**Folding camera quadcopter: product brief**

**Who it is for**
- Beginners and teenagers who want to fly outdoors, see live video on a phone and carry the aircraft in a small bag.
- We are a toy maker with our own tooling and assembly lines. Line workers must be able to build it without adjusting anything.

**Business**
- 50,000 a year.
- A cheap product: cost decides wherever two solutions both work.

**Size and mass**
- Ready to fly: within 400 x 400 x 90 mm.
- Folded by hand: within 190 x 145 x 65 mm; the propellers may come off for this.
- Flying mass: 150 g wanted. It must stay under 250 g, the limit of the lightest drone class.

**Flight**
- Runs from one 3.7 V lithium cell, changed without tools and charged outside the aircraft from USB.
- 0.18 h (about 11 minutes) of hovering per charge.
- Thrust of at least 1.3 times the weight when the cell has run down to 3.7 V.
- Holds its height with the sticks released.
- Control range 80 m. The hand transmitter is a separate project.

**Camera and lights**
- The view can be set by hand from level to at least 40° down, and stays there in flight.
- A light at each corner, to show at dusk which way it faces.

**Use and abuse**
- Dry weather, short grass, hard floors. At least 14 mm of clearance under everything but the feet.
- Takes a sideways knock of 15 N at any rotor, unfolded, without damage.
- A blocked rotor loses power within 0.5 s.
- Switched off, no wiring outside the body is live.
- Worn motors and broken propellers can be replaced with a small screwdriver.

**Design reasoning**

**What the brief comes down to**

The pieces add up to about 175 g: body 47, four arms with drives 66, legs 5, propellers 10, pack 33, electronics 12. That is 1.72 N, so the rotors must give 2.2 N on a run-down cell. Flight hardly loads the structure: 0.63 N at a rotor, 52 mm from its pivot, is 33 N mm. The 15 N knock gives 780 N mm, so knocks size the arms.

**Lifting 175 g on one small cell**

1. **Large, slow propellers, 165 mm across.** Ideal hover power at a given thrust goes with 1/diameter. Propellers of 75 mm straight on the motors would need 165/75 = 2.2 times the power and halve the flight. The rotors stand 192 mm apart, which leaves 27 mm between tips.

2. **Brushed coreless motors, 8.5 x 20 mm, geared 7:1.** Brushless motors would last longer but need a costlier controller each. At 2.4 A a motor gives 0.6 mN m/A x (2.4 - 0.2) A = 1.3 mN m. Through 7:1 at 90% that is 8.3 mN m at 4,500 rpm, for an estimated 0.63 N. The voltage suffices: 31,500/16,000 = 1.97 V, plus 0.84 V in the motor, 0.24 V in the arm and 0.66 V in the supply, makes 3.7 V.

3. **The motor stands with its shaft down.** A 10-tooth nylon pinion and a 70-tooth acetal gear, module 0.3, then run inside the pod's drum. With the shaft up they would lie above the 20 mm long motor, and the wide drum would have to stand up there with them, closer to the propeller.

4. **Two 3 x 6 x 2 ball bearings, 17 mm between centres, in one glass-filled nylon mount** that also holds the motor. One moulding therefore sets the 12 mm gear centres. The steel shaft slides in the inner rings and floats by 0.4 mm, so scatter in the lengths never clamps the bearings. Thrust goes from the shaft's head through the gear hub into the lower bearing.

**Getting under 190 x 145 x 65 mm**

5. **Fixed shoulders, with the pivots far out at x ±66, y ±54 mm.** Arms pivoted at the body's corners, near x 50, y 25, would be 85 mm long. Folded along the body, each pod would lie 35 mm past the middle, in the way of the other arm on its side, so front and rear arms would have to fold at different heights and need moulds of their own. With shoulders the arm is 52 mm and folds 140°. The pod then reaches 52.5 cos 14° + 14.6 = 65.5 mm toward the middle, which is 66 mm away, so the pods clear each other by 0.9 mm.

6. **Legs that fold under the shoulders.** Fixed legs would leave 72 mm of height from feet to adapter tops. With the legs up, the lowest point is the lamp housing at 16.5 mm, and the height is 55.5 mm.

7. **The foot stands 7.5 to 14.6 mm outboard of its pin,** so the aircraft's weight presses the leg against the shoulder and needs no lock. A coiled spring pin gives the friction that keeps it folded.

**Arms that stay out, and give way**

8. **A sprung plunger in the arm drops into grooves in an 8 mm post.** The spring gives 3.2 N/mm x 3.1 mm = 10 N. On 35° flanks with friction 0.25, it lets go at about 10 N x tan 49° x 4 mm = 0.05 N m, over four times the drive's peak of 0.0105 N m. A knock above 1 N at the rotor in the folding direction simply folds the arm.

9. **Stops above and below the arm's root take the other direction.** They meet on 14 mm² at a mean radius of 7 mm, so 15 N gives 780/7/14 = 8 MPa, which is low for ABS. The arm's lower half is the weaker link.

10. **Four leads wind round the post.** Clips in arm and shoulder hold them, with a loop between that has 14 mm to spare; folding takes 12. One pole of the power switch feeds the lamps and the other controls the motors' main transistor, so the arm leads are dead when it is off.

**Camera, pack and board**

11. **The camera turns on two stubs between lower shell and upper frame.** An O-ring on each, squeezed from 1 to 0.8 mm, holds the tilt. The upper frame stops it when level, the lower shell at 45°.

12. **The pack lies in the tail and balances the long nose.** It slides in on blade contacts. A sprung tongue in its lid catches behind the tail wall, and about 4 N from a thumb frees it. A cell of 9 x 25 x 53 mm and 900 mAh would hover for only 10 minutes, so the pack has one of 10 x 27 x 53 mm, which at the same density holds 900 x 270/225 = 1,080 mAh. That leaves 0.8 mm under the lid for a foam pad and for swelling.

13. **One 0.8 mm FR4 board** carries the controller, inertial sensor, radio, a barometer under foam and a current shunt for each motor. Video has its own bought WiFi module, with a ribbon from the camera.

**Making it, at 50,000 sets a year**

- Body, arms, camera shells and pack: ABS, injection moulded, walls mostly 0.9 to 1.1 mm. Openings where the mould halves shut on each other lean 3°.
- The holes for the leg pins lie across the lower shell's draw. Each is formed in turn from above and below, so the mould needs no slide there.
- Legs: nylon (PA6), for hard landings. Propellers: polypropylene, which bends. Gear, plunger and adapter: acetal, for wear. Lamp lenses: polycarbonate.
- Rotor shaft: cold headed, knurled and ground. Detent spring: coiled wire.
- Bought: motors, bearings, cell, connectors, switch, camera and WiFi modules, LEDs, O-rings, leg pins and 26 self-tapping screws.

**Assembly**

1. Press the lower bearing into the mount and the gear onto the shaft. Slide in the shaft, press the upper bearing home by its outer ring, then press on the adapter.
2. Glue lens and lamp into the arm bottom. Lay in drive, motor, leads, plunger and spring; screw on the arm top.
3. Pin the legs to the lower shell. Fit WiFi module and camera, drop the arms on their posts, then fit the board and its plugs.
4. Add upper frame, pivot screws, button, canopy and the four screws from below.
5. Slide in the pack and screw on the propellers by hand of rotation.

**Service.** A propeller is one screw. A motor pulls out of its mount with pinion and plug, but only after propeller, canopy, upper frame and arm top are off: 11 screws.

**Check against the brief**

- Open size: met, 358 x 357 x 77.5 mm of the 400 x 400 x 90 mm allowed.
- Folded size: met, 171 x 129 x 55.5 mm with propellers off, which takes a screwdriver and four screws. With them on it is about 213 mm wide; that is the price of one-piece 165 mm blades. Folding by hand alone is therefore missed: the hubs need a catch that fingers can free, or the buyer must allow the screwdriver.
- Mass: 150 g missed by about 25 g; the 250 g limit is met. No cheap change would save that much, so a question to the buyer: is about 175 g acceptable?
- Thrust at 3.7 V: 4 x 0.63/1.72 = 1.5 times the weight; to be tested.
- Hover time: to be tested. 1.08 Ah / 5.0 A = 0.216 h, or 13 minutes, but only by emptying the cell. With a ninth of the charge left in it, expect about 11.5 minutes. That is less than a tenth above the 10.8 minutes asked, so the hover must be timed. Aged cells must be tried in the case too, as the room for swelling is small: 0.8 mm under the lid, about 0.4 mm at the lid's ribs along the cell's edges, and as little as 0.1 mm at its rear end while a thumb presses the tongue. Pouch cells can thicken by about a tenth with age, here 1 mm, so the case, and the bay that it fills, must be made deeper before release.
- Camera tilt: 45° where 40° is asked, met; its hold in flight is to be tested.
- Ground clearance: met, 16.5 mm under the lamp housings against 14 mm.
- 15 N knock: to be tested. The arm's lower half should yield from about 19 N, a thin margin. In a hard crash the arm breaks before its stops.
- Blocked rotor: to be tested. The board senses each motor's current, and the firmware is to cut power after 0.2 s.
- Dead arm wiring when off: met. The camera's ribbon and lamp leads, which also leave the body, are fed through the switch too.
- Height hold, 80 m range and live video on a phone: to be tested.
- Tool-free pack, charged outside through its own socket: the pack is met; charging needs a bought USB charging lead with its own charger, which isn't in the model yet.
- Corner lights: one at each corner, met; whether they show the heading at dusk, through dark lenses, is to be tested. All four lamps are alike, and the red lamp at the camera, which marks the nose, can't be seen from behind. So each pair has its own transistor on the board, and the firmware is to blink the rear pair while the front pair burns steadily.
- Screwdriver repair: met, though a motor change is slow.
- Dry weather, short grass, hard floors: to be tested; the pods are vented and nothing is sealed, so dust and grass can get in.
- Building without adjusting: to be tested on the line; stops set the height of gear, shaft and adapter.
- Cost: not costed; moulds, bought parts and line time must be added up before release.

The buyer's answers on mass and on the screwdriver are not in yet, so both points stay open in the model that follows.

design.py (build123d, millimetres) builds the pieces and their assembly, and ends with product, the parts list, where each made piece names the folder of its shop programs. Its other words: bodies: what moves as one, the first standing still; joins: how the copies of a body hold; joints: a tree, each at 0 in the pose drawn; after: joints that move first; holds_by: the pair that keeps a setting, or hand, or load; stops: copies that meet at the end of a range; couples: gears, screws, belts and cables; followers: pushed along until they touch; springs: their two ends; cables: drawn only; order: each copy with the way it comes from, and how far; show: about six seconds of the product at work; comes_out: pulls right out; limbs: a latch, tab or flap that bends as part of its piece; yearly: how many are made in a year; spec: the ratings, loads, sizes and flows of such a product; drives: what moves each axis; tools: tool points with their payload; balances: it walks, flies, swims or balances. Part 1 of 2:

FILE: design.py
import math
from functools import cache

from build123d import *


# Sizes are in the aircraft's own axes: nose to -x, z up. Arm pieces lie along their own x, outward from the fold pivot, at their true height.
WALL, TOP_WALL, SMALL_WALL = 0.9, 1.0, 1.1
DRAFT, SHUT_OFF = 1.5, 3  # the lean of walls, and of openings where the halves of a mould shut on each other
ROOT, TIGHT_ROOT = WALL / 2, 0.3  # the radius of inside corners and at the roots of ribs and bosses, and the same where room is short
PLAY = 0.2
SCREW, PILOT, SCREW_HOLE, BOSS, WELL = 1.7, 1.35, 1.9, 3.8, 3.8

# Skeleton
PIVOT_X, PIVOT_Y = 66, 54
ARM_ANGLE, ARM_LENGTH, FOLD = 54, 52, 140
CORNERS = {"front left": (-1, -1), "front right": (-1, 1), "rear right": (1, 1), "rear left": (1, -1)}

# Body
FLOOR, SEAM, DECK = 37, 43.5, 52.5
KEEL, BAY_FLOOR = 29.2, 30.4
NOSE, TAIL, WAIST, CHIN_RAKE = -93.5, 60, 25.5, 0.9
PLAN = [(NOSE, 17), (-77, 29.3), (-65, 33), (-45, 33), (-33, WAIST), (33, WAIST), (52, 20), (TAIL, 17.5)]
KEEL_FRONT, KEEL_BLEND_END, KEEL_WIDTH = -72, 54, 32.4  # its walls guide the battery, with 0.3 of play a side
SHELL_SCREWS = [(x, side * 20) for x in (-66, 26) for side in (1, -1)]
DECK_THICK, TAIL_WALL, WAIST_WALL, WAIST_END, HOLD_DOWN_Y = 1.1, 1.6, 1.3, 32, 11.6
SHELL_SEAT = DECK - DECK_THICK - TOP_WALL
DECK_OPENINGS = [[(-61, 26), (-44, 27), (-33, 22), (21.5, 22)], [(30.5, HOLD_DOWN_Y), (55.5, HOLD_DOWN_Y)], [(-77, 20), (-71.5, 22), (-70, 15), (-64.5, 15)]]
VENT_X, VENT_PITCH, VENT_COUNT, VENT_SIZE, BAY_VENT = -55, 3, 5, (22, 1.6), (25, 3.5)

# Canopy. Rows: x, height of the crown, then y and z of the ridge, the foot of its step and the shoulder, and y of the rim
CANOPY = [(-97, 55, 12, 54.4, 12.8, 51, 14.6, 46.5, 15.8),
          (-87, 59.7, 14.3, 58.8, 16, 55.2, 21.3, 50.4, 23),
          (-77, 63, 19, 60.7, 21.5, 58.4, 28, 55, 30),
          (-65, 65.2, 27, 60, 28.8, 57.8, 32.2, 55.6, 33.7),
          (-55, 66.3, 20.5, 62.2, 22.5, 59.6, 32, 56.2, 34.2),
          (-45, 67, 12, 65.4, 13.9, 62.9, 26.3, 59.5, 34.4),
          (-37, 67.6, 10.5, 66.3, 12.3, 63.8, 20.8, 62.1, 32),
          (-28, 68, 10.3, 66.7, 12.1, 64.2, 20, 62.8, 26.6),
          (-10, 68.3, 10.2, 67, 12, 64.5, 19.5, 63.2, 26.2),
          (10, 67.3, 10.2, 66, 12, 63.5, 19.3, 62.3, 26.2),
          (31, 64.4, 10.6, 63.2, 12.4, 60.8, 19.7, 59.7, 26.2),
          (45, 61, 11.5, 60, 13.2, 57.7, 19, 56.7, 22.7),
          (62, 55.4, 12.5, 54.8, 13.8, 53.6, 16, 53.1, 17.3)]
CANOPY_NOSE, CANOPY_CHIN, BROW_X, BROW_Z, RIM_KNEE, TAIL_RAKE = -94.5, 45, -86.5, 60, -78, 0.8
CREASE, INNER_CREASES, OUTER_CREASES = 0.35, (0, 2), (1,)  # inside corners blend over this length: under ridge and shoulder, and outside at the foot of the step
CLIP_X, CLIP_Y, CLIP_LENGTH, CLIP_Z = -30.5, 29.5, 6, (46.5, 54.3)
BUTTON_X, BUTTON_D, BUTTON_TOP, BUTTON_TRAVEL, BUTTON_LATCHED = -32.5, 10, 68.5, 2, 1.5
DISH_D, DISH_FOOT = 15.3, 67.2  # the dish round it: its cone's diameter level with the button's top, and its foot
BUTTON_FLANGE = (65.7, 12.4)  # height and diameter

# Shoulders and arm pivots
LUG_R, SHOULDER_ROOT, SHOULDER_HALF, PAD_TOP = 10.3, -50, 12.2, 53.3
WALL_END = -4.8
PIVOT_SCREW, PIVOT_SEAT = 2, 51
POST_D, POST_CORE, SPIGOT_D, THRUST_D, GROOVE_ROOT, GROOVE_FLANK = 8, 5.6, 4.2, 10, 2.6, 35
# A sector above and one below the arm's root meet ribs in the lugs on 14 mm2, which bear 75 N at the rotor
STOP_HALF, STOP_R, STOP_REACH, STOP_RIB, ROOT_THICK = 25, 8.9, (1.8, 2.3), 1.3, 1.6
# The spring presses with 10 N, so the detent lets go at 0.05 N m, 1 N at the rotor and over four times the drive's peak torque
PLUNGER_WIDTH, PLUNGER_HIGH, PLUNGER_BACK, SPRING_SEAT, PLUNGER_TRAVEL = 3.8, 4.2, 13, 22, 1.5
GUIDE_X, GUIDE_HALF, PLUNGER_EAR, EAR_GAP = (4.7, 11.1), 4, 3, 0.5
SPRING_D, SPRING_WIRE, SPRING_COILS, SPRING_FREE = 3.4, 0.5, 8, 12.1

# Arm leads: four lie one above another, in the arm at LEAD_LOW and in the body at CLIP_LOW, under its seam
LEAD_D, LEAD_BEND, LEAD_PINCH, LEAD_LOW, CLIP_LOW = 1.1, 3.5, 0.1, 41.7, 38.7
LEAD_Y, LEAD_GRIP_X, ROOT_WALL_END, FAIRLEAD = 5.3, 18, 100, (6.85, 1.9)  # the fairlead's radius from the pivot, and its diameter
LEAD_PIN, SHOULDER_CLIP, WAIST_CLIP = (-11, 8.9), (-34, 5), (16, 23.6)

# Arms and pods
ARM_LOW, ARM_SEAM, ARM_TOP, ARM_R = 40, 44, 49, 8
DRUM_X, DRUM_R, DRUM_LOW, DRUM_TOP, DRUM_BLEND = 52.5, 14.6, 34.5, 53.5, 1.5
BOWL = [(DRUM_LOW, DRUM_X, DRUM_R - 0.2), (29, 50, 11.9), (23.5, 46.3, 8.6), (18.5, 42.5, 5)]  # height, centre, radius
COLLAR_X, COLLAR_R, COLLAR_TOP = 38, 7.4, 52.8
LAMP_X, LAMP_R, LAMP_LOW, LENS_WIDTH, LENS_TOP = 39.3, (7.7, 6.3), 16.5, 5, 27
POD_VENTS = [(x, side * y) for x, y in ((48.5, 10.2), (53.5, 10.6), (58.5, 9.2)) for side in (1, -1)]
ARM_SCREW_X, TIP_SCREW_X, TIP_SEAT, TIP_BOSS = 25.5, 65, 32, 3.5

# Drive
MODULE, PINION_TEETH, GEAR_TEETH, SHIFT, BACKLASH = 0.3, 10, 70, 0.4, 0.08
MOTOR_X = ARM_LENGTH - MODULE * (PINION_TEETH + GEAR_TEETH) / 2
MOTOR_D, MOTOR_LENGTH, MOTOR_SHAFT = 8.5, 20, 1  # 8520 coreless motor
MOUNT_LOW, TOWER_TOP, CAGE_R, TOWER_R = 39, 58, 5.6, 4.3
MOTOR_TOP = MOUNT_LOW + MOTOR_LENGTH
CAGE_TOP, CAGE_WINDOW = MOTOR_TOP + 0.1 + TOP_WALL, 3.1
SLEEVE_D, SLEEVE_TOP = 10.9, 51.5
WING_X, WING_REACH, WING_HALF = 51, 13.2, 0.7
SHAFT_D, BEARING_D, BEARING_WIDTH = 3, 6, 2  # MR63 ball bearing
JOURNAL = SHAFT_D - 0.015  # as ground; with its nickel it is a slip fit in the inner rings
SHAFT_HEAD, SHAFT_TIP, SHAFT_TOP = (4.4, 0.9), 2.5, 64
# The gear slides over the ground journal and is 0.06 tight on its knurled seat; the adapter is 0.05 tight on the knurled tip
GEAR_SEAT, SEAT_TOP, GEAR_BORE, ADAPTER_BORE = 3.08, 38.5, 3.02, 2.45
GEAR_LOW, GEAR_FACE, PINION_FACE = 34.5, (35.5, 37.5), (34, 38.5)
# The adapter bottoms on the shaft's end. Shaft, adapter, gear hub and tower scatter by 0.3 in all, so the bearings are never clamped
END_FLOAT = 0.4
GRIP, CRUSH = 0.04, 0.1
ADAPTER_D, HUB_LOW, HEX_FLATS, HEX_TOP = 6.8, 63.5, 4.4, 72
PROP_D, PROP_Z, HUB_D, HUB_TOP, BLADE_THICK = 165, 73, 7.4, 77.5, 1.0
PROP_SEAT, PROP_HEADING = HEX_TOP + 1.6, -55
# Blade stations: radius, chord, pitch angle
BLADE = [(2, 6, 0), (6, 6.6, 0), (13, 12, 19), (24, 19.5, 24), (40, 21, 17.5), (56, 19, 13), (70, 15.5, 10.5), (78, 12, 9.5), (PROP_D / 2, 6, 9)]

# Legs
LEG_PIVOT, LEG_WIDTH, LEG_EYE, LEG_FOLD = (-7, 34.7), 7, 4.2, 105
LEG_PIN, LEG_PIN_LENGTH = 1.5, 18  # ISO 8751 coiled spring pin
EAR_R, EAR_IN, EAR_OUT = 2.5, 6.6, 9.5
EAR_STRAP = (7.5, LEG_PIN_LENGTH - EAR_OUT)
LEG_OUTLINE = [(-7, 36.2), (-4, FLOOR), (6.5, FLOOR), (5.7, 31.5), (1.6, 22.5), (2, 17), (7.6, 0), (0.5, 0), (-1.2, 8.5), (-4.3, 16), (-4.8, 21), (-2.5, 27), (-4.3, 31), (-7, 33.2)]
LEG_TRUSS = [(-4.3, 31), (5.7, 31.5), (-2.5, 27), (1.6, 22.5), (-4.6, 18.5), (2.8, 14.5), (-1.2, 8.5), (5.8, 5.5), (0.4, 0.5)]

# Camera
CAMERA_X, CAMERA_FRONT, CAMERA_LOW, CAMERA_WIDTH, CAMERA_TILT = -82, -94, 32, 13.4, 45
LENS_Z, LENS_RING, LENS_BARREL = 37.8, 9, 5
STUB_D, CHEEK, CHEEK_HALF, POCKET_BACK = 3, 2, 4, -76.5
CORD, CORD_ROOM = 1, 0.8  # O-rings on the stubs, squeezed 20%, keep the tilt

# Battery and electrics
PACK_FRONT, PACK_WIDTH, PACK_LOW, PACK_TOP, PACK_NOSE = -15, 30.2, BAY_FLOOR, SEAM - 0.3, 1.5
PACK_RIM = PACK_TOP - SMALL_WALL
CELL, CELL_X, CELL_PLAY = (56, 27, 10), 22.2, 0.5
# The pack's tongue: 4 N on its tab frees the 0.9 catch, and it lands on a rib at 1.1% strain
LATCH_ROOT, LATCH_END, LATCH_WIDTH, LATCH_THICK, LATCH_BARB, LATCH_BEND = 42.5, TAIL + 6, 12, 1.6, 0.9, 5.5
LATCH_TOP = PACK_RIM + LATCH_THICK
LATCH_NOTCH = LATCH_TOP + SEAM - PACK_TOP
FINGER_Y, FINGER_THICK, FINGER_REACH, FINGER_LIP, LID_VENT = 7.4, 2, 7.5, 1.5, (40, 3.5)
# Blade connector: plus, thermistor and minus
CONTACT_Z, CONTACT_HALF, CONTACT_PITCH, CONTACT_BLADE = PACK_RIM - 2.5, 6.2, 4, (0.8, 2.8, 4.5)  # the blade's thickness, height and reach
SOCKET_DEEP, SOCKET_LOW, SOCKET_FLANGE = 6.5, PACK_RIM - 5, (1.2, 2.4, 7.4)  # the flange's front, back and half width
BULKHEAD, PLUG_BACK, PLUG_LOW, PLUG_PINS = 1.1, -24.5, 37, (-20.5, -23)
BOARD_Z, BOARD_THICK, BOARD_X, BOARD_HALF, BOARD_EAR = 46.5, 0.8, (-39, 11), 19, (3.5, 22.5)
BOARD_TOP, BOARD_PILOT = BOARD_Z + BOARD_THICK, 4.8
BOARD_CORE_TOP = BOARD_Z - BOARD_PILOT - TOP_WALL
BOARD_SCREWS = [(x, side * y) for x, y in ((-35.5, 12), (7.5, 19.3)) for side in (1, -1)]
# Upright JST sockets: length, width, height, height with the plug, and pitch
PH_4, XH_2, ZH_2 = (9.9, 4.5, 6, 7.5, 2), (7.4, 5.75, 7, 9.8, 2.5), (4.5, 3.5, 4.5, 5.6, 1.5)
SOCKET_X, SOCKET_Y, MOTOR_SOCKET_REACH, LAMP_SOCKET_REACH = -14, 15.2, 9, 16.1
MOTOR_SOCKETS, LAMP_SOCKETS = ({c: (SOCKET_X + sx * reach, sy * SOCKET_Y) for c, (sx, sy) in CORNERS.items()} for reach in (MOTOR_SOCKET_REACH, LAMP_SOCKET_REACH))
WIFI_SOCKET, BAROMETER, NOSE_SOCKET = (-33.2, -7), (-32.5, 7.4), (-10, -8.5)
WIFI_X, WIFI_Z, WIFI_SIZE = -54, 35.8, (26, 24, 0.8)
WIFI_SCREWS = [(WIFI_X - 10, 9), (WIFI_X + 10, -9)]
SWITCH_SIZE, SWITCH_STEM = 7, (3, 2, 5)
CELL_PAD, BAROMETER_FOAM, FOAM_CORNER = (28, 18, 1.3), (6, 6, 4), 1


def tan(degrees):
    return math.tan(math.radians(degrees))


def polar(radius, degrees):
    return radius * math.cos(math.radians(degrees)), radius * math.sin(math.radians(degrees))


def hand(corner):
    """1 where the arm folds anticlockwise and its rotor turns clockwise, else -1."""
    return math.prod(CORNERS[corner])


def heading(corner):
    (sx, sy), (dx, dy) = CORNERS[corner], polar(1, ARM_ANGLE)
    return math.degrees(math.atan2(sy * dy, sx * dx))


def pivot(corner):
    sx, sy = CORNERS[corner]
    return Location((sx * PIVOT_X, sy * PIVOT_Y, 0), (0, 0, heading(corner)))


def pivots(side=None):
    return [pivot(c) for c in CORNERS if side in (None, hand(c))]


# Outlines: each gives the wire that lies a distance inside it
def polygon(points):
    def wire(inset):
        with BuildSketch() as sketch:
            Polygon(*points, align=None)
            if inset:
                offset(amount=-inset, kind=Kind.INTERSECTION)
        return sketch.face().outer_wire()
    return wire


def symmetric(half):
    return polygon([(x, -y) for x, y in half] + half[::-1])


def rectangle(x0, x1, y0, y1):
    (x0, x1), (y0, y1) = sorted((x0, x1)), sorted((y0, y1))
    return lambda i: Wire.make_polygon([(x0 + i, y0 + i), (x1 - i, y0 + i), (x1 - i, y1 - i), (x0 + i, y1 - i)])


def circle(x, radius):
    return lambda inset: Wire.make_circle(radius - inset, Plane((x, 0, 0), x_dir=(1, 0, 0)))


def tongue(radius, end, half):
    """Round about the origin, and running to a square end at x = end."""
    def wire(inset):
        r, h, way = radius - inset, half - inset, math.copysign(1, end)
        with BuildLine() as line:
            ThreePointArc((0, -r), (-way * r, 0), (0, r))
            Polyline((0, r), (end, h), (end, -h), (0, -r))
        return line.wire()
    return wire


def sector(inner, outer, start, end):
    def wire(inset):
        with BuildLine() as line:
            for r in (inner + inset, outer - inset):
                ThreePointArc(polar(r, start), polar(r, (start + end) / 2), polar(r, end))
            for angle in (start, end):
                Line(polar(inner + inset, angle), polar(outer - inset, angle))
        return line.wire()
    return wire


# Features of mouldings: each acts on the part that is being built
def tiers(outline, levels, mode=Mode.ADD, plane=Plane.XY):
    """A ruled loft of the outline through levels of (height, inset)."""
    add(Solid.make_loft([plane.offset(z) * outline(inset) for z, inset in levels], ruled=True), mode=mode)


def drafted(outline, z0, z1, mode=Mode.ADD, draft=1, plane=Plane.XY):
    """An extrusion from z0 that narrows toward z1."""
    tiers(outline, [(z0, 0), (z1, abs(z1 - z0) * tan(draft))], mode, plane)


def window(outline, mouth, foot, mode):
    """An opening where the halves of the mould shut on each other. It widens from the outline at its foot toward its mouth."""
    tiers(outline, [(mouth, -abs(mouth - foot) * tan(SHUT_OFF)), (foot, 0)], mode)


def cup(outline, rim, face, edge, inset, plane=Plane.XY):
    """A drafted body from its rim to a chamfered face. With an inset it is the room inside, and runs past the rim."""
    way = math.copysign(1, face - rim)
    start, knee = rim - way * bool(inset), face - way * (edge + inset * tan(22.5))
    lean = lambda z: 1.01 * inset + way * (z - rim) * tan(DRAFT)
    end = face - way * inset
    tiers(outline, [(start, lean(start)), (knee, lean(knee)), (end, lean(knee) + abs(end - knee))], plane=plane)


def pillar(d, z0, z1, mode=Mode.ADD, draft=0.6):
    """A round boss or hole, d across at z0, that narrows toward z1."""
    r0, r1 = d / 2, d / 2 - abs(z1 - z0) * tan(draft)
    place = Plane((0, 0, z0), x_dir=(1, 0, 0), z_dir=(0, 0, z1 - z0))
    add(Solid.make_cone(r0, r1, abs(z1 - z0), place) if draft else Solid.make_cylinder(r0, abs(z1 - z0), place), mode=mode)


def lead_in(d, z, way, size=0.3):
    """The chamfer at the mouth of a hole that runs that way from z."""
    pillar(d + 2 * size, z, z + way * (size + 0.05), Mode.SUBTRACT, 45)


def across(points, width, mode=Mode.ADD, y=0):
    """An outline in x and z, extruded along y."""
    with BuildSketch(Plane.XZ.offset(-y)) as sketch:
        Polygon(*points, align=None)
    add(Solid.extrude(Pos(0, -width / 2, 0) * sketch.sketch.face(), (0, width, 0)), mode=mode)


def rod(d, start, end, mode=Mode.ADD):
    run = Vector(end) - Vector(start)
    add(Solid.make_cylinder(d / 2, run.length, Plane(start, z_dir=run)), mode=mode)


def turned(profile, axis=Axis.Z, mode=Mode.ADD):
    """A revolve of an outline in x and z."""
    with BuildSketch(Plane.XZ) as sketch:
        Polygon(*profile, align=None)
    add(Solid.revolve(sketch.sketch.face(), 360, axis), mode=mode)


def round_inside(radius=ROOT, x=(-200, 200), z=(0, 100)):
    """Rounds the part's inside corners that lie between those limits, and are sharper than those of a chamfer."""
    near, first_face, corners = set(edges().filter_by_position(Axis.X, *x).filter_by_position(Axis.Z, *z)), {}, []
    for face in faces():
        for edge in face.edges():
            if edge in near and first_face.setdefault(edge, face) is not face:
                one, two = face.normal_at(edge @ 0.5), first_face[edge].normal_at(edge @ 0.5)
                if one.get_angle(two) > 50 and one.cross(two).dot(edge % 0.5) < 0:
                    corners.append(edge)
    fillet(corners, radius)


def round_roots(floor, top, radius=ROOT):
    """Rounds the corners between ribs, and their roots on a wall at the height floor."""
    wall = Solid.make_box(400, 400, 20, Plane((-200, -200, floor - 20 * (top > floor))))
    add(wall)
    round_inside(radius)
    add(wall, mode=Mode.SUBTRACT)


@cache
def boss(d, floor, top, draft=0.6, radius=ROOT):
    with BuildPart() as post:
        pillar(d, floor, top, draft=draft)
        round_roots(floor, top, radius)
    return post.part


def blend(rows, x):
    """The row at x, on curves that pass through the rows and never overshoot them."""
    k = max(i for i in range(len(rows) - 1) if rows[i][0] <= x + 1e-9)
    rate = lambda i, n: (rows[i + 1][n] - rows[i][n]) / (rows[i + 1][0] - rows[i][0])

    def slope(i, n):
        p, q = rate(max(i - 1, 0), n), rate(min(i, len(rows) - 2), n)
        return 2 * p * q / (p + q) if p * q > 0 else 0
    h = rows[k + 1][0] - rows[k][0]
    t = (x - rows[k][0]) / h
    return [(1 + 2 * t) * (1 - t) ** 2 * rows[k][n] + t * (1 - t) ** 2 * h * slope(k, n) + t * t * (3 - 2 * t) * rows[k + 1][n] + t * t * (t - 1) * h * slope(k + 1, n) for n in range(len(rows[0]))]


def steps(rows, count):
    return [rows[0][0] + (rows[-1][0] - rows[0][0]) * k / count for k in range(count + 1)]


# Canopy
def rim_height(x):
    return min(DECK, CANOPY_CHIN + (x - CANOPY_NOSE) * (DECK - CANOPY_CHIN) / (RIM_KNEE - CANOPY_NOSE))


def rim_line(reach):
    """The canopy's rim from the side: level on the deck, and dropping to the chin."""
    return [(-reach, rim_height(-100)), (-100, rim_height(-100)), (RIM_KNEE, DECK), (reach, DECK)]


def canopy_section(x, inset):
    _, crown, *row = blend(CANOPY, x)
    x0, x1 = max(x - 2, CANOPY[0][0]), min(x + 2, CANOPY[-1][0])
    before, after = blend(CANOPY, x0)[2:], blend(CANOPY, x1)[2:]
    inward = [inset * math.hypot(1, (b - a) / (x1 - x0)) for a, b in zip(before, after)]
    drop, rim, low = 1.12 * inset, row[6] - inward[6], min(rim_height(x) + 1, row[5] - 1.2)
    side = [(row[n] - share * inward[n], row[n + 1] - drop) for n, share in ((0, 0.45), (2, 0.45), (4, 0.6))]
    side += [(rim, low - 0.6 * inset), (rim + 0.8, KEEL + 6 - inset)]
    left, right = [(x, -y, z) for y, z in side], [(x, y, z) for y, z in side]
    ring = [*right, *left[::-1]]
    sides = [Edge.make_three_point_arc(left[0], (x, 0, crown - drop), right[0]), *[Edge.make_line(a, b) for a, b in zip(ring, ring[1:])]]
    creases = INNER_CREASES if inset == WALL else () if inset else OUTER_CREASES
    return eased(sides, {k for n in creases for k in (n, len(ring) - 1 - n)})


def eased(sides, corners):
    """A closed wire whose sides blend into the next at those corners."""
    cut = lambda side, corner: CREASE / side.length * (corner % len(sides) in corners)
    short = [side.trim(cut(side, k - 1), 1 - cut(side, k)) for k, side in enumerate(sides)]
    chain = []
    for k, (side, following) in enumerate(zip(short, short[1:] + short[:1])):
        chain += [side, Edge.make_bezier(side @ 1, sides[k] @ 1, following @ 0)] if k in corners else [side]
    return Wire(chain)


@cache
def canopy_skin(inset=0):
    with BuildPart() as skin:
        add(Solid.make_loft([canopy_section(x, inset) for x in steps(CANOPY, 36)]))
        rake, back = (BROW_X - CANOPY_NOSE) / (BROW_Z - CANOPY_CHIN), 1.15 * inset
        nose = [(CANOPY_NOSE + back + rake * (z - CANOPY_CHIN), z) for z in (KEEL, 75)]
        across([*nose, (-120, 75), (-120, KEEL)], 100, Mode.SUBTRACT)
        tail = [(TAIL + 0.3 - 1.3 * inset - TAIL_RAKE * (z - DECK), z) for z in (KEEL, 75)]
        across([*tail, (100, 75), (100, KEEL)], 100, Mode.SUBTRACT)
    return skin.part


def make_canopy():
    with BuildPart() as canopy:
        add(canopy_skin())
        across([*rim_line(120), (120, 0), (-120, 0)], 100, Mode.SUBTRACT)
        for side in (1, -1):  # clips beside the front shoulders
            x0, x1 = CLIP_X - CLIP_LENGTH / 2, CLIP_X + CLIP_LENGTH / 2
            drafted(rectangle(x0, x1, side * 22, side * CLIP_Y), DECK, CLIP_Z[1], draft=6)
            drafted(rectangle(x0 + 1, x1, side * (CLIP_Y - 1.3), side * CLIP_Y), DECK, CLIP_Z[0])
        add(canopy_skin(WALL), mode=Mode.SUBTRACT)
        for side in (1, -1):  # ribs that back the clips against the frame
            drafted(rectangle(CLIP_X + 0.6, CLIP_X + 2, side * (WAIST + 0.3), side * (CLIP_Y - 0.5)), DECK + 0.5, CLIP_Z[0], draft=0.6)
        add(canopy_bosses())
        for x, _ in SHELL_SCREWS[::2]:
            round_inside(x=(x - BOSS, x + BOSS), z=(DECK + 1, BUTTON_TOP))
        with Locations(*SHELL_SCREWS):
            pillar(PILOT, DECK, DECK + 5, Mode.SUBTRACT, 0)
            lead_in(PILOT, DECK, 1)
        with Locations((BUTTON_X, 0)):
            pillar(BUTTON_D + 2 * PLAY + 0.2, BUTTON_TOP + 1, DECK, Mode.SUBTRACT)
            pillar(DISH_D, BUTTON_TOP, DISH_FOOT, Mode.SUBTRACT, 62)
    return canopy.part


def canopy_bosses():
    # A collar under the button's dish, and bosses for the four screws from below
    with BuildPart() as bosses:
        with Locations((BUTTON_X, 0)):
            pillar(DISH_D, BUTTON_TOP, BUTTON_FLANGE[0] + 0.5, draft=10)
        with Locations(*SHELL_SCREWS):
            pillar(BOSS + 0.3, BUTTON_TOP, DECK)
        add(canopy_skin(WALL / 2), mode=Mode.INTERSECT)
    return bosses.part


def make_power_button():
    stem_top = BOARD_TOP + SWITCH_SIZE + SWITCH_STEM[2]
    flange, rim, stem_low = BUTTON_FLANGE[0], BUTTON_FLANGE[1] / 2, stem_top - 2.5
    with BuildPart() as button:
        r = BUTTON_D / 2
        turned([(0, BUTTON_TOP), (r - 0.5, BUTTON_TOP), (r - 0.1, BUTTON_TOP - 0.4), (r, flange), (rim, flange), (rim, flange - SMALL_WALL),
                (r - SMALL_WALL, flange - SMALL_WALL), (r - SMALL_WALL - 0.1, BUTTON_TOP - 1.2), (0, BUTTON_TOP - 1.2)])
        drafted(rectangle(-2.6, 2.6, -2.1, 2.1), BUTTON_TOP - 1, stem_low, draft=0.6)
        x, y = (SWITCH_STEM[0] - GRIP) / 2, (SWITCH_STEM[1] - GRIP) / 2
        drafted(rectangle(-x, x, -y, y), stem_low, stem_top, Mode.SUBTRACT, 0)
        pillar(1.8, stem_top, BUTTON_TOP - 1.2, Mode.SUBTRACT)
    return button.part


# Upper frame and lower shell
SHOULDER = tongue(LUG_R, SHOULDER_ROOT, SHOULDER_HALF)


def shoulder_roots(knee):
    """The walls from the seam to their chamfer, with a radius where each shoulder meets the body."""
    with BuildPart() as walls:
        drafted(symmetric(PLAN), SEAM, knee, draft=DRAFT)
        with Locations(*pivots()):
            drafted(SHOULDER, SEAM, knee, draft=DRAFT)
        round_inside(TIGHT_ROOT, x=(NOSE, -WAIST_END))
        round_inside()
    return walls.part


@cache
def frame_skin(inset=0):
    with BuildPart() as skin:
        cup(symmetric(PLAN), SEAM, DECK, 0.7, inset)
        if not inset:
            add(shoulder_roots(DECK - 0.8))
        line = [(x, z - 1.1 * inset) for x, z in rim_line(120)[:3]]
        across([*line, (RIM_KNEE + 4.4, DECK + 2 - 1.1 * inset), (-120, DECK + 2)], 100, Mode.SUBTRACT)
        with Locations(*pivots()):
            cup(SHOULDER, SEAM, DECK, 0.8, inset)
            tiers(circle(0, LUG_R - 1.15 - 0.5 * inset), [(DECK - inset, 0), (PAD_TOP - 1.3 * inset, 1.2)])
    return skin.part


@cache
def shell_skin(inset=0):
    with BuildPart() as skin:
        add(tray(symmetric(PLAN), SEAM, FLOOR, 1.6, inset, corners=True))
        if not inset:
            add(shoulder_roots(FLOOR + 1.6))
        chin = [(NOSE + 1.3 * inset + CHIN_RAKE * (SEAM - 1.2 - z), z) for z in (SEAM + 2, KEEL)]
        across([*chin, (-120, KEEL), (-120, SEAM + 2)], 100, Mode.SUBTRACT)
        with Locations(*pivots()):
            add(tray(SHOULDER, SEAM, FLOOR, 0.8, inset))
        add(keel(TAIL - 0.2, inset))
        add(keel_blend(inset))
    return skin.part


def tray(outline, rim, floor, edge, inset, corners=False):
    """A cup that is chamfered outside. The room inside is round there, so that the wall stays even, and may be round in its upright corners too."""
    with BuildPart() as body:
        if inset < WALL:
            cup(outline, rim, floor, edge, inset)
        else:
            drafted(lambda more: outline(inset + more - tan(DRAFT)), rim + 1, floor + inset, draft=DRAFT)
            levels = body.edges().group_by(Axis.Z)
            fillet(body.edges() - levels[-1] if corners else levels[0], 1.7 * edge - inset)
    return body.part


def keel(end, inset):
    return tray(rectangle(KEEL_FRONT, end, -KEEL_WIDTH / 2, KEEL_WIDTH / 2), FLOOR + 2, KEEL, 1.2, inset, corners=True)


def keel_blend(inset):
    """The radius between the keel and the floor. It runs out before the tail."""
    with BuildPart() as body:
        add(keel(KEEL_BLEND_END, inset))
        round_roots(FLOOR + inset, KEEL, ROOT + 0.8 * inset)
    return body.part


def swing_rooms(far, mode=Mode.SUBTRACT):
    """What the arms sweep between the lugs, from past the seam to the height far."""
    for side in (1, -1):
        edge = lambda y: (y * math.cos(math.radians(FOLD)) - ARM_R - 0.2) / math.sin(math.radians(FOLD))
        points = [(WALL_END, -12.5), (12.5, -12.5), (12.5, 12.5), (edge(12.5), 12.5), (WALL_END, -6.5)]
        with Locations(*pivots(side)):
            window(polygon([(x, side * y) for x, y in points][::side]), SEAM + math.copysign(1, SEAM - far), far, mode)


def stop_ribs(side, hub, floor, tip):
    """In a lug: the hub that the arm bears on, a rib at either end of the arm's swing, and an arc that backs both."""
    with BuildPart() as ribs:
        pillar(hub, floor, tip)
        for angle, way in ((-side * STOP_HALF, -side), (side * (FOLD + STOP_HALF), side)):
            with Locations(Rot(Z=angle)):
                drafted(rectangle(POST_D / 2, LUG_R - WALL, 0, way * STOP_RIB), floor, tip, draft=0)
        drafted(sector(6.4, 6.4 + STOP_RIB, side * (FOLD + STOP_HALF + 5), side * (355 - STOP_HALF)), floor, tip, draft=0)
        round_roots(floor, tip, TIGHT_ROOT)
    return ribs.part


def camera_cheeks(far, front, back):
    for side in (1, -1):
        y = CAMERA_WIDTH / 2 + PLAY
        drafted(rectangle(front, back, side * y, side * (y + CHEEK)), far, SEAM)


def camera_seats(mode=Mode.SUBTRACT):
    for d, reach in ((STUB_D + PLAY, CAMERA_WIDTH / 2 + CHEEK + 1), (STUB_D + 2 * CORD + 2 * PLAY, CAMERA_WIDTH / 2 + CORD_ROOM)):
        rod(d, (CAMERA_X, -reach, SEAM), (CAMERA_X, reach, SEAM), mode)


def latch_notch(mode=Mode.SUBTRACT):
    """The battery's tongue passes under the tail wall here."""
    half = LATCH_WIDTH / 2 + 0.5
    drafted(rectangle(TAIL - 3, TAIL + 2, -half, half), SEAM - 1, LATCH_NOTCH, mode, SHUT_OFF)


def upper_cheeks():
    with BuildPart() as cheeks:
        camera_cheeks(DECK - 1, CAMERA_X - CHEEK_HALF, CAMERA_X + CHEEK_HALF - 0.3)
        add(frame_skin(0.3), mode=Mode.INTERSECT)
    return cheeks.part


def battery_rails():
    """Rails that hold the battery down all the way from the mouth, and a doubler on the wall that its latch bears on."""
    with BuildPart() as rails:
        drafted(rectangle(TAIL - TAIL_WALL, TAIL, -PLAN[-1][1] - 1, PLAN[-1][1] + 1), DECK - 0.7, SEAM)
        for side in (1, -1):
            drafted(rectangle(SHELL_SCREWS[-1][0] - 3, TAIL - 0.7, side * (HOLD_DOWN_Y + 0.6), side * (HOLD_DOWN_Y + 1.9)), DECK - 0.7, SEAM, draft=0.5)
        round_roots(DECK - DECK_THICK, SEAM)
        add(frame_skin(0.3), mode=Mode.INTERSECT)
    return rails.part


def make_upper_frame():
    lug_low = ARM_TOP + PLAY
    with BuildPart() as frame:
        add(frame_skin())
        add(Pos(Z=TOP_WALL - DECK_THICK) * frame_skin(TOP_WALL), mode=Mode.SUBTRACT)
        add(upper_cheeks())
        round_inside(x=(NOSE, RIM_KNEE))
        swing_rooms(lug_low)
        add(battery_rails())
        latch_notch()
        for side in (1, -1):  # the waist's walls are doubled, as the deck between them is open
            drafted(rectangle(-WAIST_END, WAIST_END, side * (WAIST - WAIST_WALL), side * (WAIST - 0.5)), DECK - 0.7, SEAM, draft=0.5)
        for opening in DECK_OPENINGS:
            drafted(symmetric(opening), DECK + 1, DECK - DECK_THICK - 0.2, Mode.SUBTRACT)
        for side in (1, -1):
            with Locations(*pivots(side)):
                add(stop_ribs(side, POST_D + 0.9, PAD_TOP - 0.3 * TOP_WALL - DECK_THICK, lug_low))
        with Locations(*pivots()):
            pillar(5.2, PAD_TOP, PIVOT_SEAT, Mode.SUBTRACT, 3)
            pillar(SPIGOT_D + PLAY, lug_low, PIVOT_SEAT - WALL, Mode.SUBTRACT)
            lead_in(SPIGOT_D + PLAY, lug_low, 1)
            pillar(PIVOT_SCREW + 0.2, lug_low, PAD_TOP, Mode.SUBTRACT, 0)
        with Locations(*SHELL_SCREWS):  # seats for the canopy's bosses
            pillar(BOSS + 2.6, DECK - DECK_THICK, PAD_TOP)
            pillar(BOSS + 0.5, PAD_TOP, DECK, Mode.SUBTRACT, 6)
            pillar(SCREW_HOLE, SEAM, PAD_TOP, Mode.SUBTRACT, 0)
        with Locations((SHELL_SCREWS[-1][0], 0)):  # gate pip
            pillar(3.5, DECK, PAD_TOP)
        camera_seats()
    return frame.part


def shell_notches(mode=Mode.SUBTRACT):
    """The openings that run up to the lower shell's rim."""
    swing_rooms(ARM_LOW - PLAY, mode)
    half, knee = PACK_WIDTH / 2 - 0.08, BAY_FLOOR + 0.7
    tiers(rectangle(TAIL - 3, TAIL + 3, -half, half), [(SEAM + 1, (knee - SEAM - 1) * tan(SHUT_OFF)), (knee, 0), (BAY_FLOOR, 0.7)], mode)


def camera_pocket(mode=Mode.SUBTRACT):
    """Its sides lean 1 degree, and its back 3.5, like the back of the camera when that looks down."""
    y = CAMERA_WIDTH / 2 + PLAY + 0.3
    drafted(lambda inset: rectangle(NOSE - 3, POCKET_BACK - 2.5 * inset, -y, y)(inset), FLOOR - 1, SEAM + 1, mode, 1)


def leg_pin_places():
    """Along each leg's pin toward the waist, where it enters; x points up."""
    x, z = LEG_PIVOT
    return [p * Location(Plane((x, 0, z), x_dir=(0, 0, 1), z_dir=(0, side, 0))) for side in (1, -1) for p in pivots(side)]


def pin_groove(way, levels, mode):
    r = LEG_PIN / 2
    with Locations(*leg_pin_places()):
        tiers(tongue(r, way * (FLOOR + WALL + 0.3 - LEG_PIVOT[1]), r + 0.06), levels, mode)


def pin_straps(mode=Mode.SUBTRACT):
    """In the middle of each ear the pin's groove opens upward, through the floor."""
    for side in (1, -1):
        pin_groove(1, [(side * y, 0) for y in EAR_STRAP], mode)


def pin_saddles():
    """Beside each strap the groove opens downward, so the mould forms the hole without a slide. The pin enters by a funnel, and stops in the far ear."""
    for side in (1, -1):
        pin_groove(-1, [(side * (EAR_IN - 0.1), 0), (side * EAR_STRAP[0], 0)], Mode.SUBTRACT)
    pin_groove(-1, [(EAR_STRAP[1], 0), (EAR_OUT - 0.4, 0), (EAR_OUT + 0.1, -0.4)], Mode.SUBTRACT)


def lead_clip(foot, low):
    """Two posts whose slot, along x, pinches four leads that lie on its floor at low."""
    top, half = low + 4 * LEAD_D + 0.3, (LEAD_D - LEAD_PINCH) / 2
    drafted(rectangle(-0.7, 0.7, -half - 1.1, half + 1.1), foot, top, draft=0.5)
    tiers(rectangle(-2, 2, -half, half), [(top, -0.3), (top - 0.3, 0), (low, 0.04)], Mode.SUBTRACT)


def lead_holders():
    """A pin keeps each arm's leads off the seam and a clip anchors their loop. The rear leads are clipped again beside the battery bay."""
    with BuildPart() as holders:
        for side in (1, -1):
            with Locations(*[p * Pos(SHOULDER_CLIP[0], -side * SHOULDER_CLIP[1]) for p in pivots(side)], Pos(WAIST_CLIP[0], side * WAIST_CLIP[1])):
                lead_clip(FLOOR + 0.5, CLIP_LOW)
            with Locations(*[p * Pos(LEAD_PIN[0], -side * LEAD_PIN[1]) for p in pivots(side)]):
                drafted(rectangle(-0.5, 0.5, 0, -side * 2), FLOOR + 0.5, SEAM, draft=0.5)
        add(shell_skin(0.3), mode=Mode.INTERSECT)
        for side in (1, -1):
            with Locations(*[p * Pos(LEAD_PIN[0], -side * LEAD_PIN[1]) for p in pivots(side)]):
                add(boss(1.5, FLOOR + WALL, ARM_TOP - 2, 0.5, TIGHT_ROOT))
    return holders.part


def plug_pocket():
    """The bulkhead stops the battery. With three walls behind it, it shuts the plug in against push and pull."""
    floor, top, half, front = KEEL + WALL, PLUG_LOW + 3, CONTACT_HALF + 0.15, PACK_FRONT - BULKHEAD
    drafted(rectangle(PLUG_BACK - 1.2, PACK_FRONT, -half - 1.05, half + 1.05), floor, top, draft=0.5)
    drafted(rectangle(front, PACK_FRONT, -KEEL_WIDTH / 2 + 0.7, KEEL_WIDTH / 2 - 0.7), floor, FLOOR - 1, draft=0.5)
    round_inside(x=(PLUG_BACK - 2, PACK_FRONT + 1), z=(KEEL, FLOOR - 1.1))
    add(plug_room(rectangle(PLUG_BACK - 0.15, front, -half, half), floor, top), mode=Mode.SUBTRACT)
    drafted(rectangle(front - 0.5, PACK_FRONT + 1, -half, half), top, PLUG_LOW + 0.8, Mode.SUBTRACT, 0.5)


def plug_room(outline, floor, top):
    with BuildPart() as room:
        tiers(outline, [(top + 0.1, 0), (floor, 0.08)])
        fillet(room.edges() - room.edges().group_by(Axis.Z)[-1], TIGHT_ROOT)
        tiers(outline, [(top, -0.3), (top - 0.5, 0.2)])
    return room.part


def arm_post(side):
    """Its two grooves take the detent, open and folded."""
    foot, top, groove = ARM_LOW - PLAY, ARM_TOP + PLAY, 2 / tan(GROOVE_FLANK)
    with BuildPart() as post:
        add(boss(POST_D, foot, top, 0.5, 0.4))
        with Locations(Rot(), Rot(Z=side * FOLD)):
            drafted(polygon([(GROOVE_ROOT, 0), (GROOVE_ROOT + 2, -groove), (GROOVE_ROOT + 2, groove)]), top + 1, ARM_LOW + 1.5, Mode.SUBTRACT, 0.5)
        round_inside(TIGHT_ROOT, z=(ARM_LOW + 1, top))
        tiers(circle(0, SPIGOT_D / 2), [(top, 0), (top + 0.4, 0), (top + 0.7, 0.3)])
        pillar(0.8 * PIVOT_SCREW, top + 1, SEAM, Mode.SUBTRACT)
    return post.part


def screw_well():
    with BuildPart() as well:
        pillar(WELL + 0.3, FLOOR, SHELL_SEAT)
        fillet(well.edges().sort_by(Axis.Z)[-1], TIGHT_ROOT)
        pillar(SCREW_HOLE, FLOOR, DECK, draft=0)
    return well.part


@cache
def make_lower_shell():
    with BuildPart() as shell:
        add(shell_skin())
        add(shell_skin(WALL), mode=Mode.SUBTRACT)
        drafted(rectangle(PACK_FRONT - 0.5, TAIL - 1.2, -PACK_WIDTH / 2, PACK_WIDTH / 2), KEEL + 0.7, BAY_FLOOR, draft=0)  # the bay's floor bears a thumb when empty
        plug_pocket()
        shell_notches()
        camera_cheeks(FLOOR + 1.7, NOSE + 0.6, POCKET_BACK + 1)
        y = CAMERA_WIDTH / 2 + PLAY
        for side in (1, -1):
            across([(NOSE + 0.6, FLOOR + 1.7), (NOSE + 2.2, FLOOR + 0.1), (POCKET_BACK + 1, FLOOR + 0.1), (POCKET_BACK + 1, FLOOR + 1.7)], CHEEK, y=side * (y + CHEEK / 2))
        drafted(rectangle(POCKET_BACK - 0.5, POCKET_BACK + 1.6, -y - 1, y + 1), FLOOR + 0.1, FLOOR + 3)  # stops the camera's tilt
        round_inside(x=(NOSE, POCKET_BACK + 2))
        camera_pocket()
        round_inside(TIGHT_ROOT, x=(POCKET_BACK - 0.5, POCKET_BACK), z=(FLOOR + 3.1, FLOOR + 3.4))  # the pocket's back corners
        camera_seats()
        for side in (1, -1):
            with Locations(*pivots(side)):
                add(stop_ribs(side, THRUST_D, FLOOR + WALL, ARM_LOW - PLAY))
                add(arm_post(side))
        with Locations(*pivots()):
            tiers(circle(0, POST_CORE / 2), [(FLOOR, 0), (ARM_LOW - 0.5, 0.1), (ARM_LOW + 1.2, 1.3), (SEAM - WALL, 1.4)], Mode.SUBTRACT)
            for side in (1, -1):
                with Locations((0, side * (EAR_IN + EAR_OUT) / 2)):
                    add(leg_ear())
                with Locations((LEG_PIVOT[0], side * (EAR_IN - 0.4))):  # saddle that centres the leg's eye for its pin
                    for way in (1, -1):
                        across([(way * x, FLOOR + z) for x, z in ((0.6, 0.2), (1.8, -1), (2.4, -1), (2.45, 0.2))], 1.4)
        pin_straps()
        pin_saddles()
        add(lead_holders())
        for side in (1, -1):  # the roots of the shoulders' clips
            round_inside(x=sorted((side * WAIST_END, side * (PIVOT_X - LUG_R - 3))), z=(FLOOR + 0.5, FLOOR + 1))
        with Locations(*SHELL_SCREWS):  # screw wells and posts for the boards
            add(boss(WELL + 2.3, FLOOR + WALL, DECK - DECK_THICK))
            add(screw_well(), mode=Mode.SUBTRACT)
        for places, top in ((BOARD_SCREWS, BOARD_Z), (WIFI_SCREWS, WIFI_Z)):
            for x, y in places:
                foot = KEEL if abs(y) < KEEL_WIDTH / 2 else FLOOR
                with Locations((x, y)):
                    add(boss(BOSS + 0.3, foot + WALL, top))
                    pillar(PILOT, top, top - BOARD_PILOT, Mode.SUBTRACT, 0)
                    lead_in(PILOT, top, -1)
                    if top == BOARD_Z:  # cored from below
                        pillar(2.2, foot, BOARD_CORE_TOP, Mode.SUBTRACT)
        with BuildSketch(Plane.XY.offset(KEEL)):  # vents under the WiFi module and the pack
            with Locations((VENT_X, 0)), GridLocations(1, VENT_PITCH, 1, VENT_COUNT):
                SlotOverall(*VENT_SIZE)
            with Locations((CELL_X + 5, 0)), GridLocations(BAY_VENT[0] + 4, 2 * VENT_PITCH, 2, VENT_COUNT - 1):
                SlotOverall(*BAY_VENT)
        extrude(amount=BAY_FLOOR - KEEL, mode=Mode.SUBTRACT)
    return shell.part


@cache
def leg_ear():
    x, z = LEG_PIVOT
    with BuildPart() as ear:
        with BuildSketch(Plane.XZ):
            with Locations((x, z)):
                Circle(EAR_R)
            Polygon((x - EAR_R, z), (x + EAR_R, z), (x + EAR_R + 0.2, FLOOR + 0.6), (x - EAR_R - 0.2, FLOOR + 0.6), align=None)
            with Locations((x, FLOOR + 0.3)):
                Rectangle(2 * (EAR_R + 1), 0.6)
            fillet(vertices().filter_by_position(Axis.Y, FLOOR - 0.1, FLOOR + 0.1).sort_by(Axis.X)[1:3], ROOT)
        extrude(amount=(EAR_OUT - EAR_IN) / 2, both=True)
        half = (EAR_OUT - EAR_IN) / 2
        drafted(rectangle(x - 4, x + 4, -half, half), FLOOR + 0.6, z - EAR_R - 0.1, Mode.INTERSECT)
    return ear.part


def make_leg():
    """Lies flat: its z runs along the pin."""
    half, rib, web = LEG_WIDTH / 2, 0.8, 0.7
    with BuildPart() as leg:
        tiers(polygon(LEG_OUTLINE), [(-half, 0.05), (0, 0), (half, 0.05)])
        with BuildSketch() as pockets:
            Polygon(*LEG_OUTLINE, align=None)
            offset(amount=-rib, kind=Kind.INTERSECTION)
            for a, b in zip(LEG_TRUSS, LEG_TRUSS[1:]):
                SlotArc(Edge.make_line(a, b), rib, mode=Mode.SUBTRACT)
            with Locations(LEG_PIVOT):
                Circle(LEG_EYE / 2 + 1, mode=Mode.SUBTRACT)
        for side in (1, -1):
            for pocket in pockets.faces():
                if pocket.area > 3:
                    extrude(Pos(Z=side * half) * pocket, amount=half - web / 2, dir=(0, 0, -side), mode=Mode.SUBTRACT)
            with Locations(LEG_PIVOT):
                pillar(LEG_EYE, 0, side * (EAR_IN - PLAY))
        with Locations(LEG_PIVOT):
            pillar(LEG_PIN, -half, half, Mode.SUBTRACT, 0)  # a land of 2 mm against 4.4 in the ears, so the leg turns on the pin
            for side in (1, -1):
                pillar(LEG_PIN + 0.7, side * EAR_IN, side * 1, Mode.SUBTRACT, 3)
    return leg.part


# Arms
BEAM = tongue(ARM_R, 44, ARM_R)


@cache
def arm_top_skin(inset=0):
    with BuildPart() as skin:
        drafted(circle(DRUM_X, DRUM_R - inset + bool(inset) * tan(DRAFT)), ARM_SEAM - bool(inset), DRUM_TOP - inset, draft=DRAFT)
        fillet(skin.edges().group_by(Axis.Z)[-1], DRUM_BLEND - inset)
        cup(BEAM, ARM_SEAM, ARM_TOP, 0.9, inset)
        cup(circle(COLLAR_X, COLLAR_R), ARM_SEAM + 2, COLLAR_TOP, 0.7, inset)
        cup(circle(MOTOR_X, CAGE_R), SLEEVE_TOP, CAGE_TOP, 0.7, inset)
    return skin.part


@cache
def arm_bottom_skin(inset=0):
    with BuildPart() as skin:
        cup(BEAM, ARM_SEAM, ARM_LOW, 0.8, inset)
        start = ARM_SEAM + bool(inset)
        tiers(circle(DRUM_X, DRUM_R), [(start, inset - 0.03 * bool(inset)), (DRUM_LOW, inset + DRUM_R - BOWL[0][2])])
        rings = [Pos(Z=z + (0.7 * inset if k else 0)) * circle(x, r)(0.9 * inset if k else inset) for k, (z, x, r) in enumerate(BOWL)]
        add(Solid.make_loft(rings))
        taper = LAMP_R[0] - LAMP_R[1]
        tiers(circle(LAMP_X, LAMP_R[0]), [(ARM_LOW + 1.5, inset), (LAMP_LOW + 1 + 0.4 * inset, taper + inset), (LAMP_LOW + inset, taper + 1 + 0.4 * inset)])
    return skin.part


def wire_gap(far, mode=Mode.SUBTRACT):
    """The root's wall is open toward the body, for the wires."""
    points = [(0, 0), polar(12, ROOT_WALL_END), (-12, 8), (-12, -8), polar(12, -ROOT_WALL_END)]
    drafted(polygon(points), ARM_SEAM + math.copysign(1, ARM_SEAM - far), far, mode, SHUT_OFF)


def fairleads(root):
    """The root's wall ends in a round bead, which the leads brush when the arm is folded."""
    with Locations(*[polar(FAIRLEAD[0], side * ROOT_WALL_END) for side in (1, -1)]):
        pillar(FAIRLEAD[1], root, ARM_SEAM, draft=0.5)


def guard_slot(mode=Mode.SUBTRACT):
    drafted(rectangle(DRUM_X + 6, DRUM_X + DRUM_R + 2, -9.5, 9.5), ARM_SEAM + 1, ARM_SEAM - 2, mode, SHUT_OFF)


def plunger_guide(floor, end):
    """Half of the plunger's channel."""
    way, half = math.copysign(1, ARM_SEAM - floor), (PLUNGER_WIDTH + PLAY) / 2 + 0.05
    drafted(rectangle(GUIDE_X[0], end, -GUIDE_HALF, GUIDE_HALF), floor, ARM_SEAM)
    drafted(rectangle(0, end + 1, -half, half), ARM_SEAM + 3 * way, ARM_SEAM - way * (PLUNGER_HIGH + PLAY) / 2, Mode.SUBTRACT, 0.6)


def spring_seat():
    """Posts for the plunger's ears, and the spring's seat, braced by two walls and a rail."""
    foot, half = ARM_LOW + 0.5, SPRING_D / 2 + 1.4
    drafted(rectangle(GUIDE_X[1] - 1.4, GUIDE_X[1], -GUIDE_HALF, GUIDE_HALF), foot, ARM_SEAM + 2, draft=0.5)
    drafted(rectangle(SPRING_SEAT - 0.03, SPRING_SEAT + 1.4, -half, half), foot, ARM_SEAM + 2, draft=0.5)
    drafted(rectangle(GUIDE_X[1] - 1, SPRING_SEAT + 1, -0.6, 0.6), foot, ARM_SEAM - (PLUNGER_HIGH + PLAY) / 2)
    for side in (1, -1):
        drafted(rectangle(PLUNGER_BACK + PLUNGER_TRAVEL + 0.5, SPRING_SEAT + 1, side * (half - 1.1), side * half), foot, ARM_SEAM + 2, draft=0.5)


def lead_grips():
    """A clip on each side, which grips the four leads before they reach the hinge."""
    for side in (1, -1):
        with Locations((LEAD_GRIP_X, side * LEAD_Y)):
            drafted(rectangle(-0.6, 0.6, -side * (LEAD_Y - SPRING_D / 2 - 1), side * (ARM_R - LEAD_Y - 0.6)), ARM_LOW + 0.5, ARM_SEAM, draft=0.5)
            lead_clip(ARM_LOW + 0.5, LEAD_LOW)

def cage_windows(low, high, mode=Mode.SUBTRACT):
    """One on each side of the motor, and one toward the root for its leads. They have their width halfway up."""
    half = (CAGE_WINDOW - (high - low) * tan(SHUT_OFF)) / 2
    with Locations((MOTOR_X, 0)), PolarLocations(0, 3, start_angle=90, angular_range=270):
        window(rectangle(3.85, 7, -half, half), high + 1, low, mode)


def lead_slot(mode=Mode.SUBTRACT):
    window(rectangle(COLLAR_X - COLLAR_R + 1.25, MOTOR_X - 4.1, -CAGE_WINDOW / 2 + 0.3, CAGE_WINDOW / 2 - 0.3), DRUM_TOP + 1, SLEEVE_TOP, mode)


def root_notches(mode=Mode.SUBTRACT):
    for side in (1, -1):
        drafted(rectangle(3, 7.5, side * (ARM_R - 1.6), side * (ARM_R + 1)), ARM_TOP + 1, ARM_TOP - 3, mode, SHUT_OFF)


def make_arm_top():
    """Its cage holds the motor down. With it off, the motor pulls up out of its mount, with its pinion, leads and plug."""
    with BuildPart() as top:
        add(arm_top_skin())
        tiers(circle(COLLAR_X - 0.9, COLLAR_R - 0.4), [(ARM_TOP - 0.1, 0.1), (ARM_TOP + 0.8, 1)])  # blend at the collar's foot
        drafted(rectangle(MOTOR_X + 4, ARM_LENGTH - TOWER_R - 0.1, -0.8, 0.8), DRUM_TOP - 0.5, TOWER_TOP)  # rib from cage to tower
        add(arm_top_skin(TOP_WALL), mode=Mode.SUBTRACT)
        wire_gap(ARM_TOP - WALL - 0.3)
        fairleads(ARM_TOP - WALL)
        root_notches()
        cage_windows(DRUM_TOP + 0.3, CAGE_TOP)
        lead_slot()
        for side in (1, -1):  # fingers that close the leads' clips
            drafted(rectangle(LEAD_GRIP_X - 0.5, LEAD_GRIP_X + 0.5, side * (LEAD_Y - 1.2), side * (LEAD_Y + 1.2)), ARM_TOP - 0.5, LEAD_LOW + 4 * LEAD_D + 0.4)
        tiers(tongue(ARM_R - 1.4, PLUNGER_BACK, ARM_R - 2.2), [(ARM_TOP - 0.5, 0), (ARM_TOP - ROOT_THICK, 0.3)])  # doubler under the stop
        plunger_guide(ARM_TOP - 0.5, GUIDE_X[1] - 1.7)
        drafted(sector(POST_D / 2 + 0.45 + TIGHT_ROOT, STOP_R, -STOP_HALF, STOP_HALF), ARM_TOP - 0.5, ARM_TOP + STOP_REACH[1], draft=0)
        pillar(POST_D + 0.3, ARM_SEAM, ARM_TOP + 1, Mode.SUBTRACT, 0)
        lead_in(POST_D + 0.3, ARM_TOP - ROOT_THICK, 1)
        with Locations((ARM_SCREW_X, 0)):
            pillar(BOSS, ARM_TOP - 0.5, ARM_LOW + 3)
            pillar(PILOT, ARM_LOW + 3, ARM_TOP - WALL, Mode.SUBTRACT, 0)
            lead_in(PILOT, ARM_LOW + 3, 1)
        with Locations((TIP_SCREW_X - 0.3, 0)):
            pillar(BOSS - 0.1, DRUM_TOP - 0.8, ARM_SEAM)
        with Locations((TIP_SCREW_X, 0)):
            pillar(PILOT, ARM_SEAM, ARM_SEAM + 5.5, Mode.SUBTRACT, 0)
        with BuildSketch(Plane.XY.offset(DRUM_TOP)):  # hole for the mount's tower, and vents
            with Locations((ARM_LENGTH, 0)):
                Circle(TOWER_R)
            with Locations(*POD_VENTS):
                SlotOverall(3.8, 1.3, rotation=90)
        extrude(amount=-2.2, mode=Mode.SUBTRACT)
    return top.part


def lamp_window(mode=Mode.SUBTRACT):
    x = LENS_WIDTH / 2 + 0.05
    window(rectangle(LAMP_X - x, LAMP_X + x, -9, 9), LAMP_LOW - 1, LENS_TOP, mode)


def bowl_openings(mode=Mode.SUBTRACT):
    """The tip screw's well, and an air slit on each side."""
    with Locations((TIP_SCREW_X, 0)):
        drafted(tongue(WELL / 2, 5, WELL / 2), LAMP_LOW, TIP_SEAT, mode, 0.5)
    for side in (1, -1):
        window(rectangle(45.8, 50.7, side * 6.7, side * 10.7), LAMP_LOW, 25.8, mode)


def make_arm_bottom():
    with BuildPart() as bottom:
        add(arm_bottom_skin())
        add(arm_bottom_skin(WALL), mode=Mode.SUBTRACT)
        wire_gap(ARM_LOW + WALL + 0.3)
        fairleads(ARM_LOW + WALL - 0.05)
        guard_slot()
        add(pod_ribs())
        with Locations((TIP_SCREW_X, 0)):  # the tip screw's boss stands out of the bowl, and seats the whole head
            tiers(circle(0, TIP_BOSS / 2), [(TIP_SEAT, 0), (DRUM_LOW, -0.04), (ARM_SEAM, 0.04)])
        spring_seat()
        plunger_guide(ARM_LOW + 0.5, GUIDE_X[1])
        drafted(sector(THRUST_D / 2 + TIGHT_ROOT, STOP_R, -STOP_HALF, STOP_HALF), ARM_LOW + 0.5, ARM_LOW - STOP_REACH[0], draft=0)
        lead_grips()
        pillar(POST_D + 0.3, ARM_LOW - 1, ARM_SEAM, Mode.SUBTRACT, 0)
        lead_in(POST_D + 0.3, ARM_LOW, 1)
        with Locations((ARM_SCREW_X, 0)):
            pillar(WELL + 2.1, ARM_LOW + 0.5, ARM_SEAM)
            pillar(BOSS + 0.15, ARM_SEAM, ARM_LOW + 3, Mode.SUBTRACT, 3)
            pillar(WELL, ARM_LOW, ARM_LOW + 2, Mode.SUBTRACT)
            pillar(SCREW_HOLE, ARM_LOW, ARM_SEAM, Mode.SUBTRACT, 0)
        with Locations((TIP_SCREW_X, 0)):
            pillar(SCREW_HOLE + 0.2, ARM_SEAM, TIP_SEAT, Mode.SUBTRACT, 0.5)
        lamp_window()
        bowl_openings()
    return bottom.part


def pod_ribs():
    """Ledges under the motor mount and the motor's can, and the wall of the tip screw's well."""
    with BuildPart() as ribs:
        for side in (1, -1):
            drafted(rectangle(WING_X - 1.9, WING_X + 1.9, side * 11.5, side * 15), LENS_TOP, MOUNT_LOW + 2, draft=0.6)
            drafted(rectangle(WING_X - WING_HALF - 0.12, WING_X + WING_HALF + 0.12, side * 11, side * (WING_REACH + 0.15)), MOUNT_LOW + 3, MOUNT_LOW, Mode.SUBTRACT)
        drafted(rectangle(LAMP_X - LAMP_R[0], LAMP_X - 2, -0.8, 0.8), LAMP_LOW, MOUNT_LOW, draft=0.6)
        with Locations((TIP_SCREW_X, 0)):
            pillar(WELL + 2, LENS_TOP, TIP_SEAT + 1.2)
        add(arm_bottom_skin(0.3), mode=Mode.INTERSECT)
    return ribs.part


def lens_cone(mode=Mode.ADD):
    taper = (LAMP_R[0] - LAMP_R[1]) / (ARM_LOW + 0.5 - LAMP_LOW)
    tiers(circle(0, LAMP_R[1] - 0.1), [(LENS_TOP, -taper * (LENS_TOP - LAMP_LOW - 1)), (LAMP_LOW + 1, 0), (LAMP_LOW, 1)], mode)


def make_lamp_lens():
    """Its flats lean like the window that they are glued into."""
    x = LENS_WIDTH / 2
    with BuildPart() as lens:
        lens_cone()
        window(rectangle(-x, x, -9, 9), LAMP_LOW - 1, LENS_TOP, Mode.INTERSECT)
        with BuildSketch(Plane.XY.offset(LENS_TOP)):
            SlotOverall(10.2, 2.8, rotation=90)
        extrude(amount=LAMP_LOW + 1.2 - LENS_TOP, taper=0.6, mode=Mode.SUBTRACT)
        pillar(3.15, LENS_TOP, LENS_TOP - 5, Mode.SUBTRACT)  # for a 3 mm LED
    return lens.part


def make_detent_plunger():
    """Lies along the arm's x, about z = 0. Its ears keep it in the arm until that is on its post."""
    r, z, end = PLUNGER_WIDTH / 2, PLUNGER_HIGH / 2, SPRING_SEAT - PLUNGER_TRAVEL
    centre, ears = GROOVE_ROOT + 0.08 + r / math.cos(math.radians(GROOVE_FLANK)), GUIDE_X[1] + EAR_GAP
    with BuildPart() as plunger:
        with Locations((centre, 0)):
            tiers(tongue(r, ears + 0.5 - centre, r), [(-z, 0.6), (0.6 - z, 0.02), (0, 0), (z - 0.6, 0.02), (z, 0.6)])
        tiers(rectangle(ears, PLUNGER_BACK, -PLUNGER_EAR, PLUNGER_EAR), [(-z, 0.03), (0, 0), (z, 0.03)])
        turned([(ears + 0.5, 0), (ears + 0.5, 1), (end - 0.3, 1), (end, 0.7), (end, 0)], Axis.X)
    return plunger.part


def make_detent_spring():
    with BuildPart() as spring:
        pillar(SPRING_D, 0, SPRING_SEAT - PLUNGER_BACK, draft=0)
        pillar(SPRING_D - 2 * SPRING_WIRE, 0, SPRING_SEAT, Mode.SUBTRACT, 0)
    return spring.part
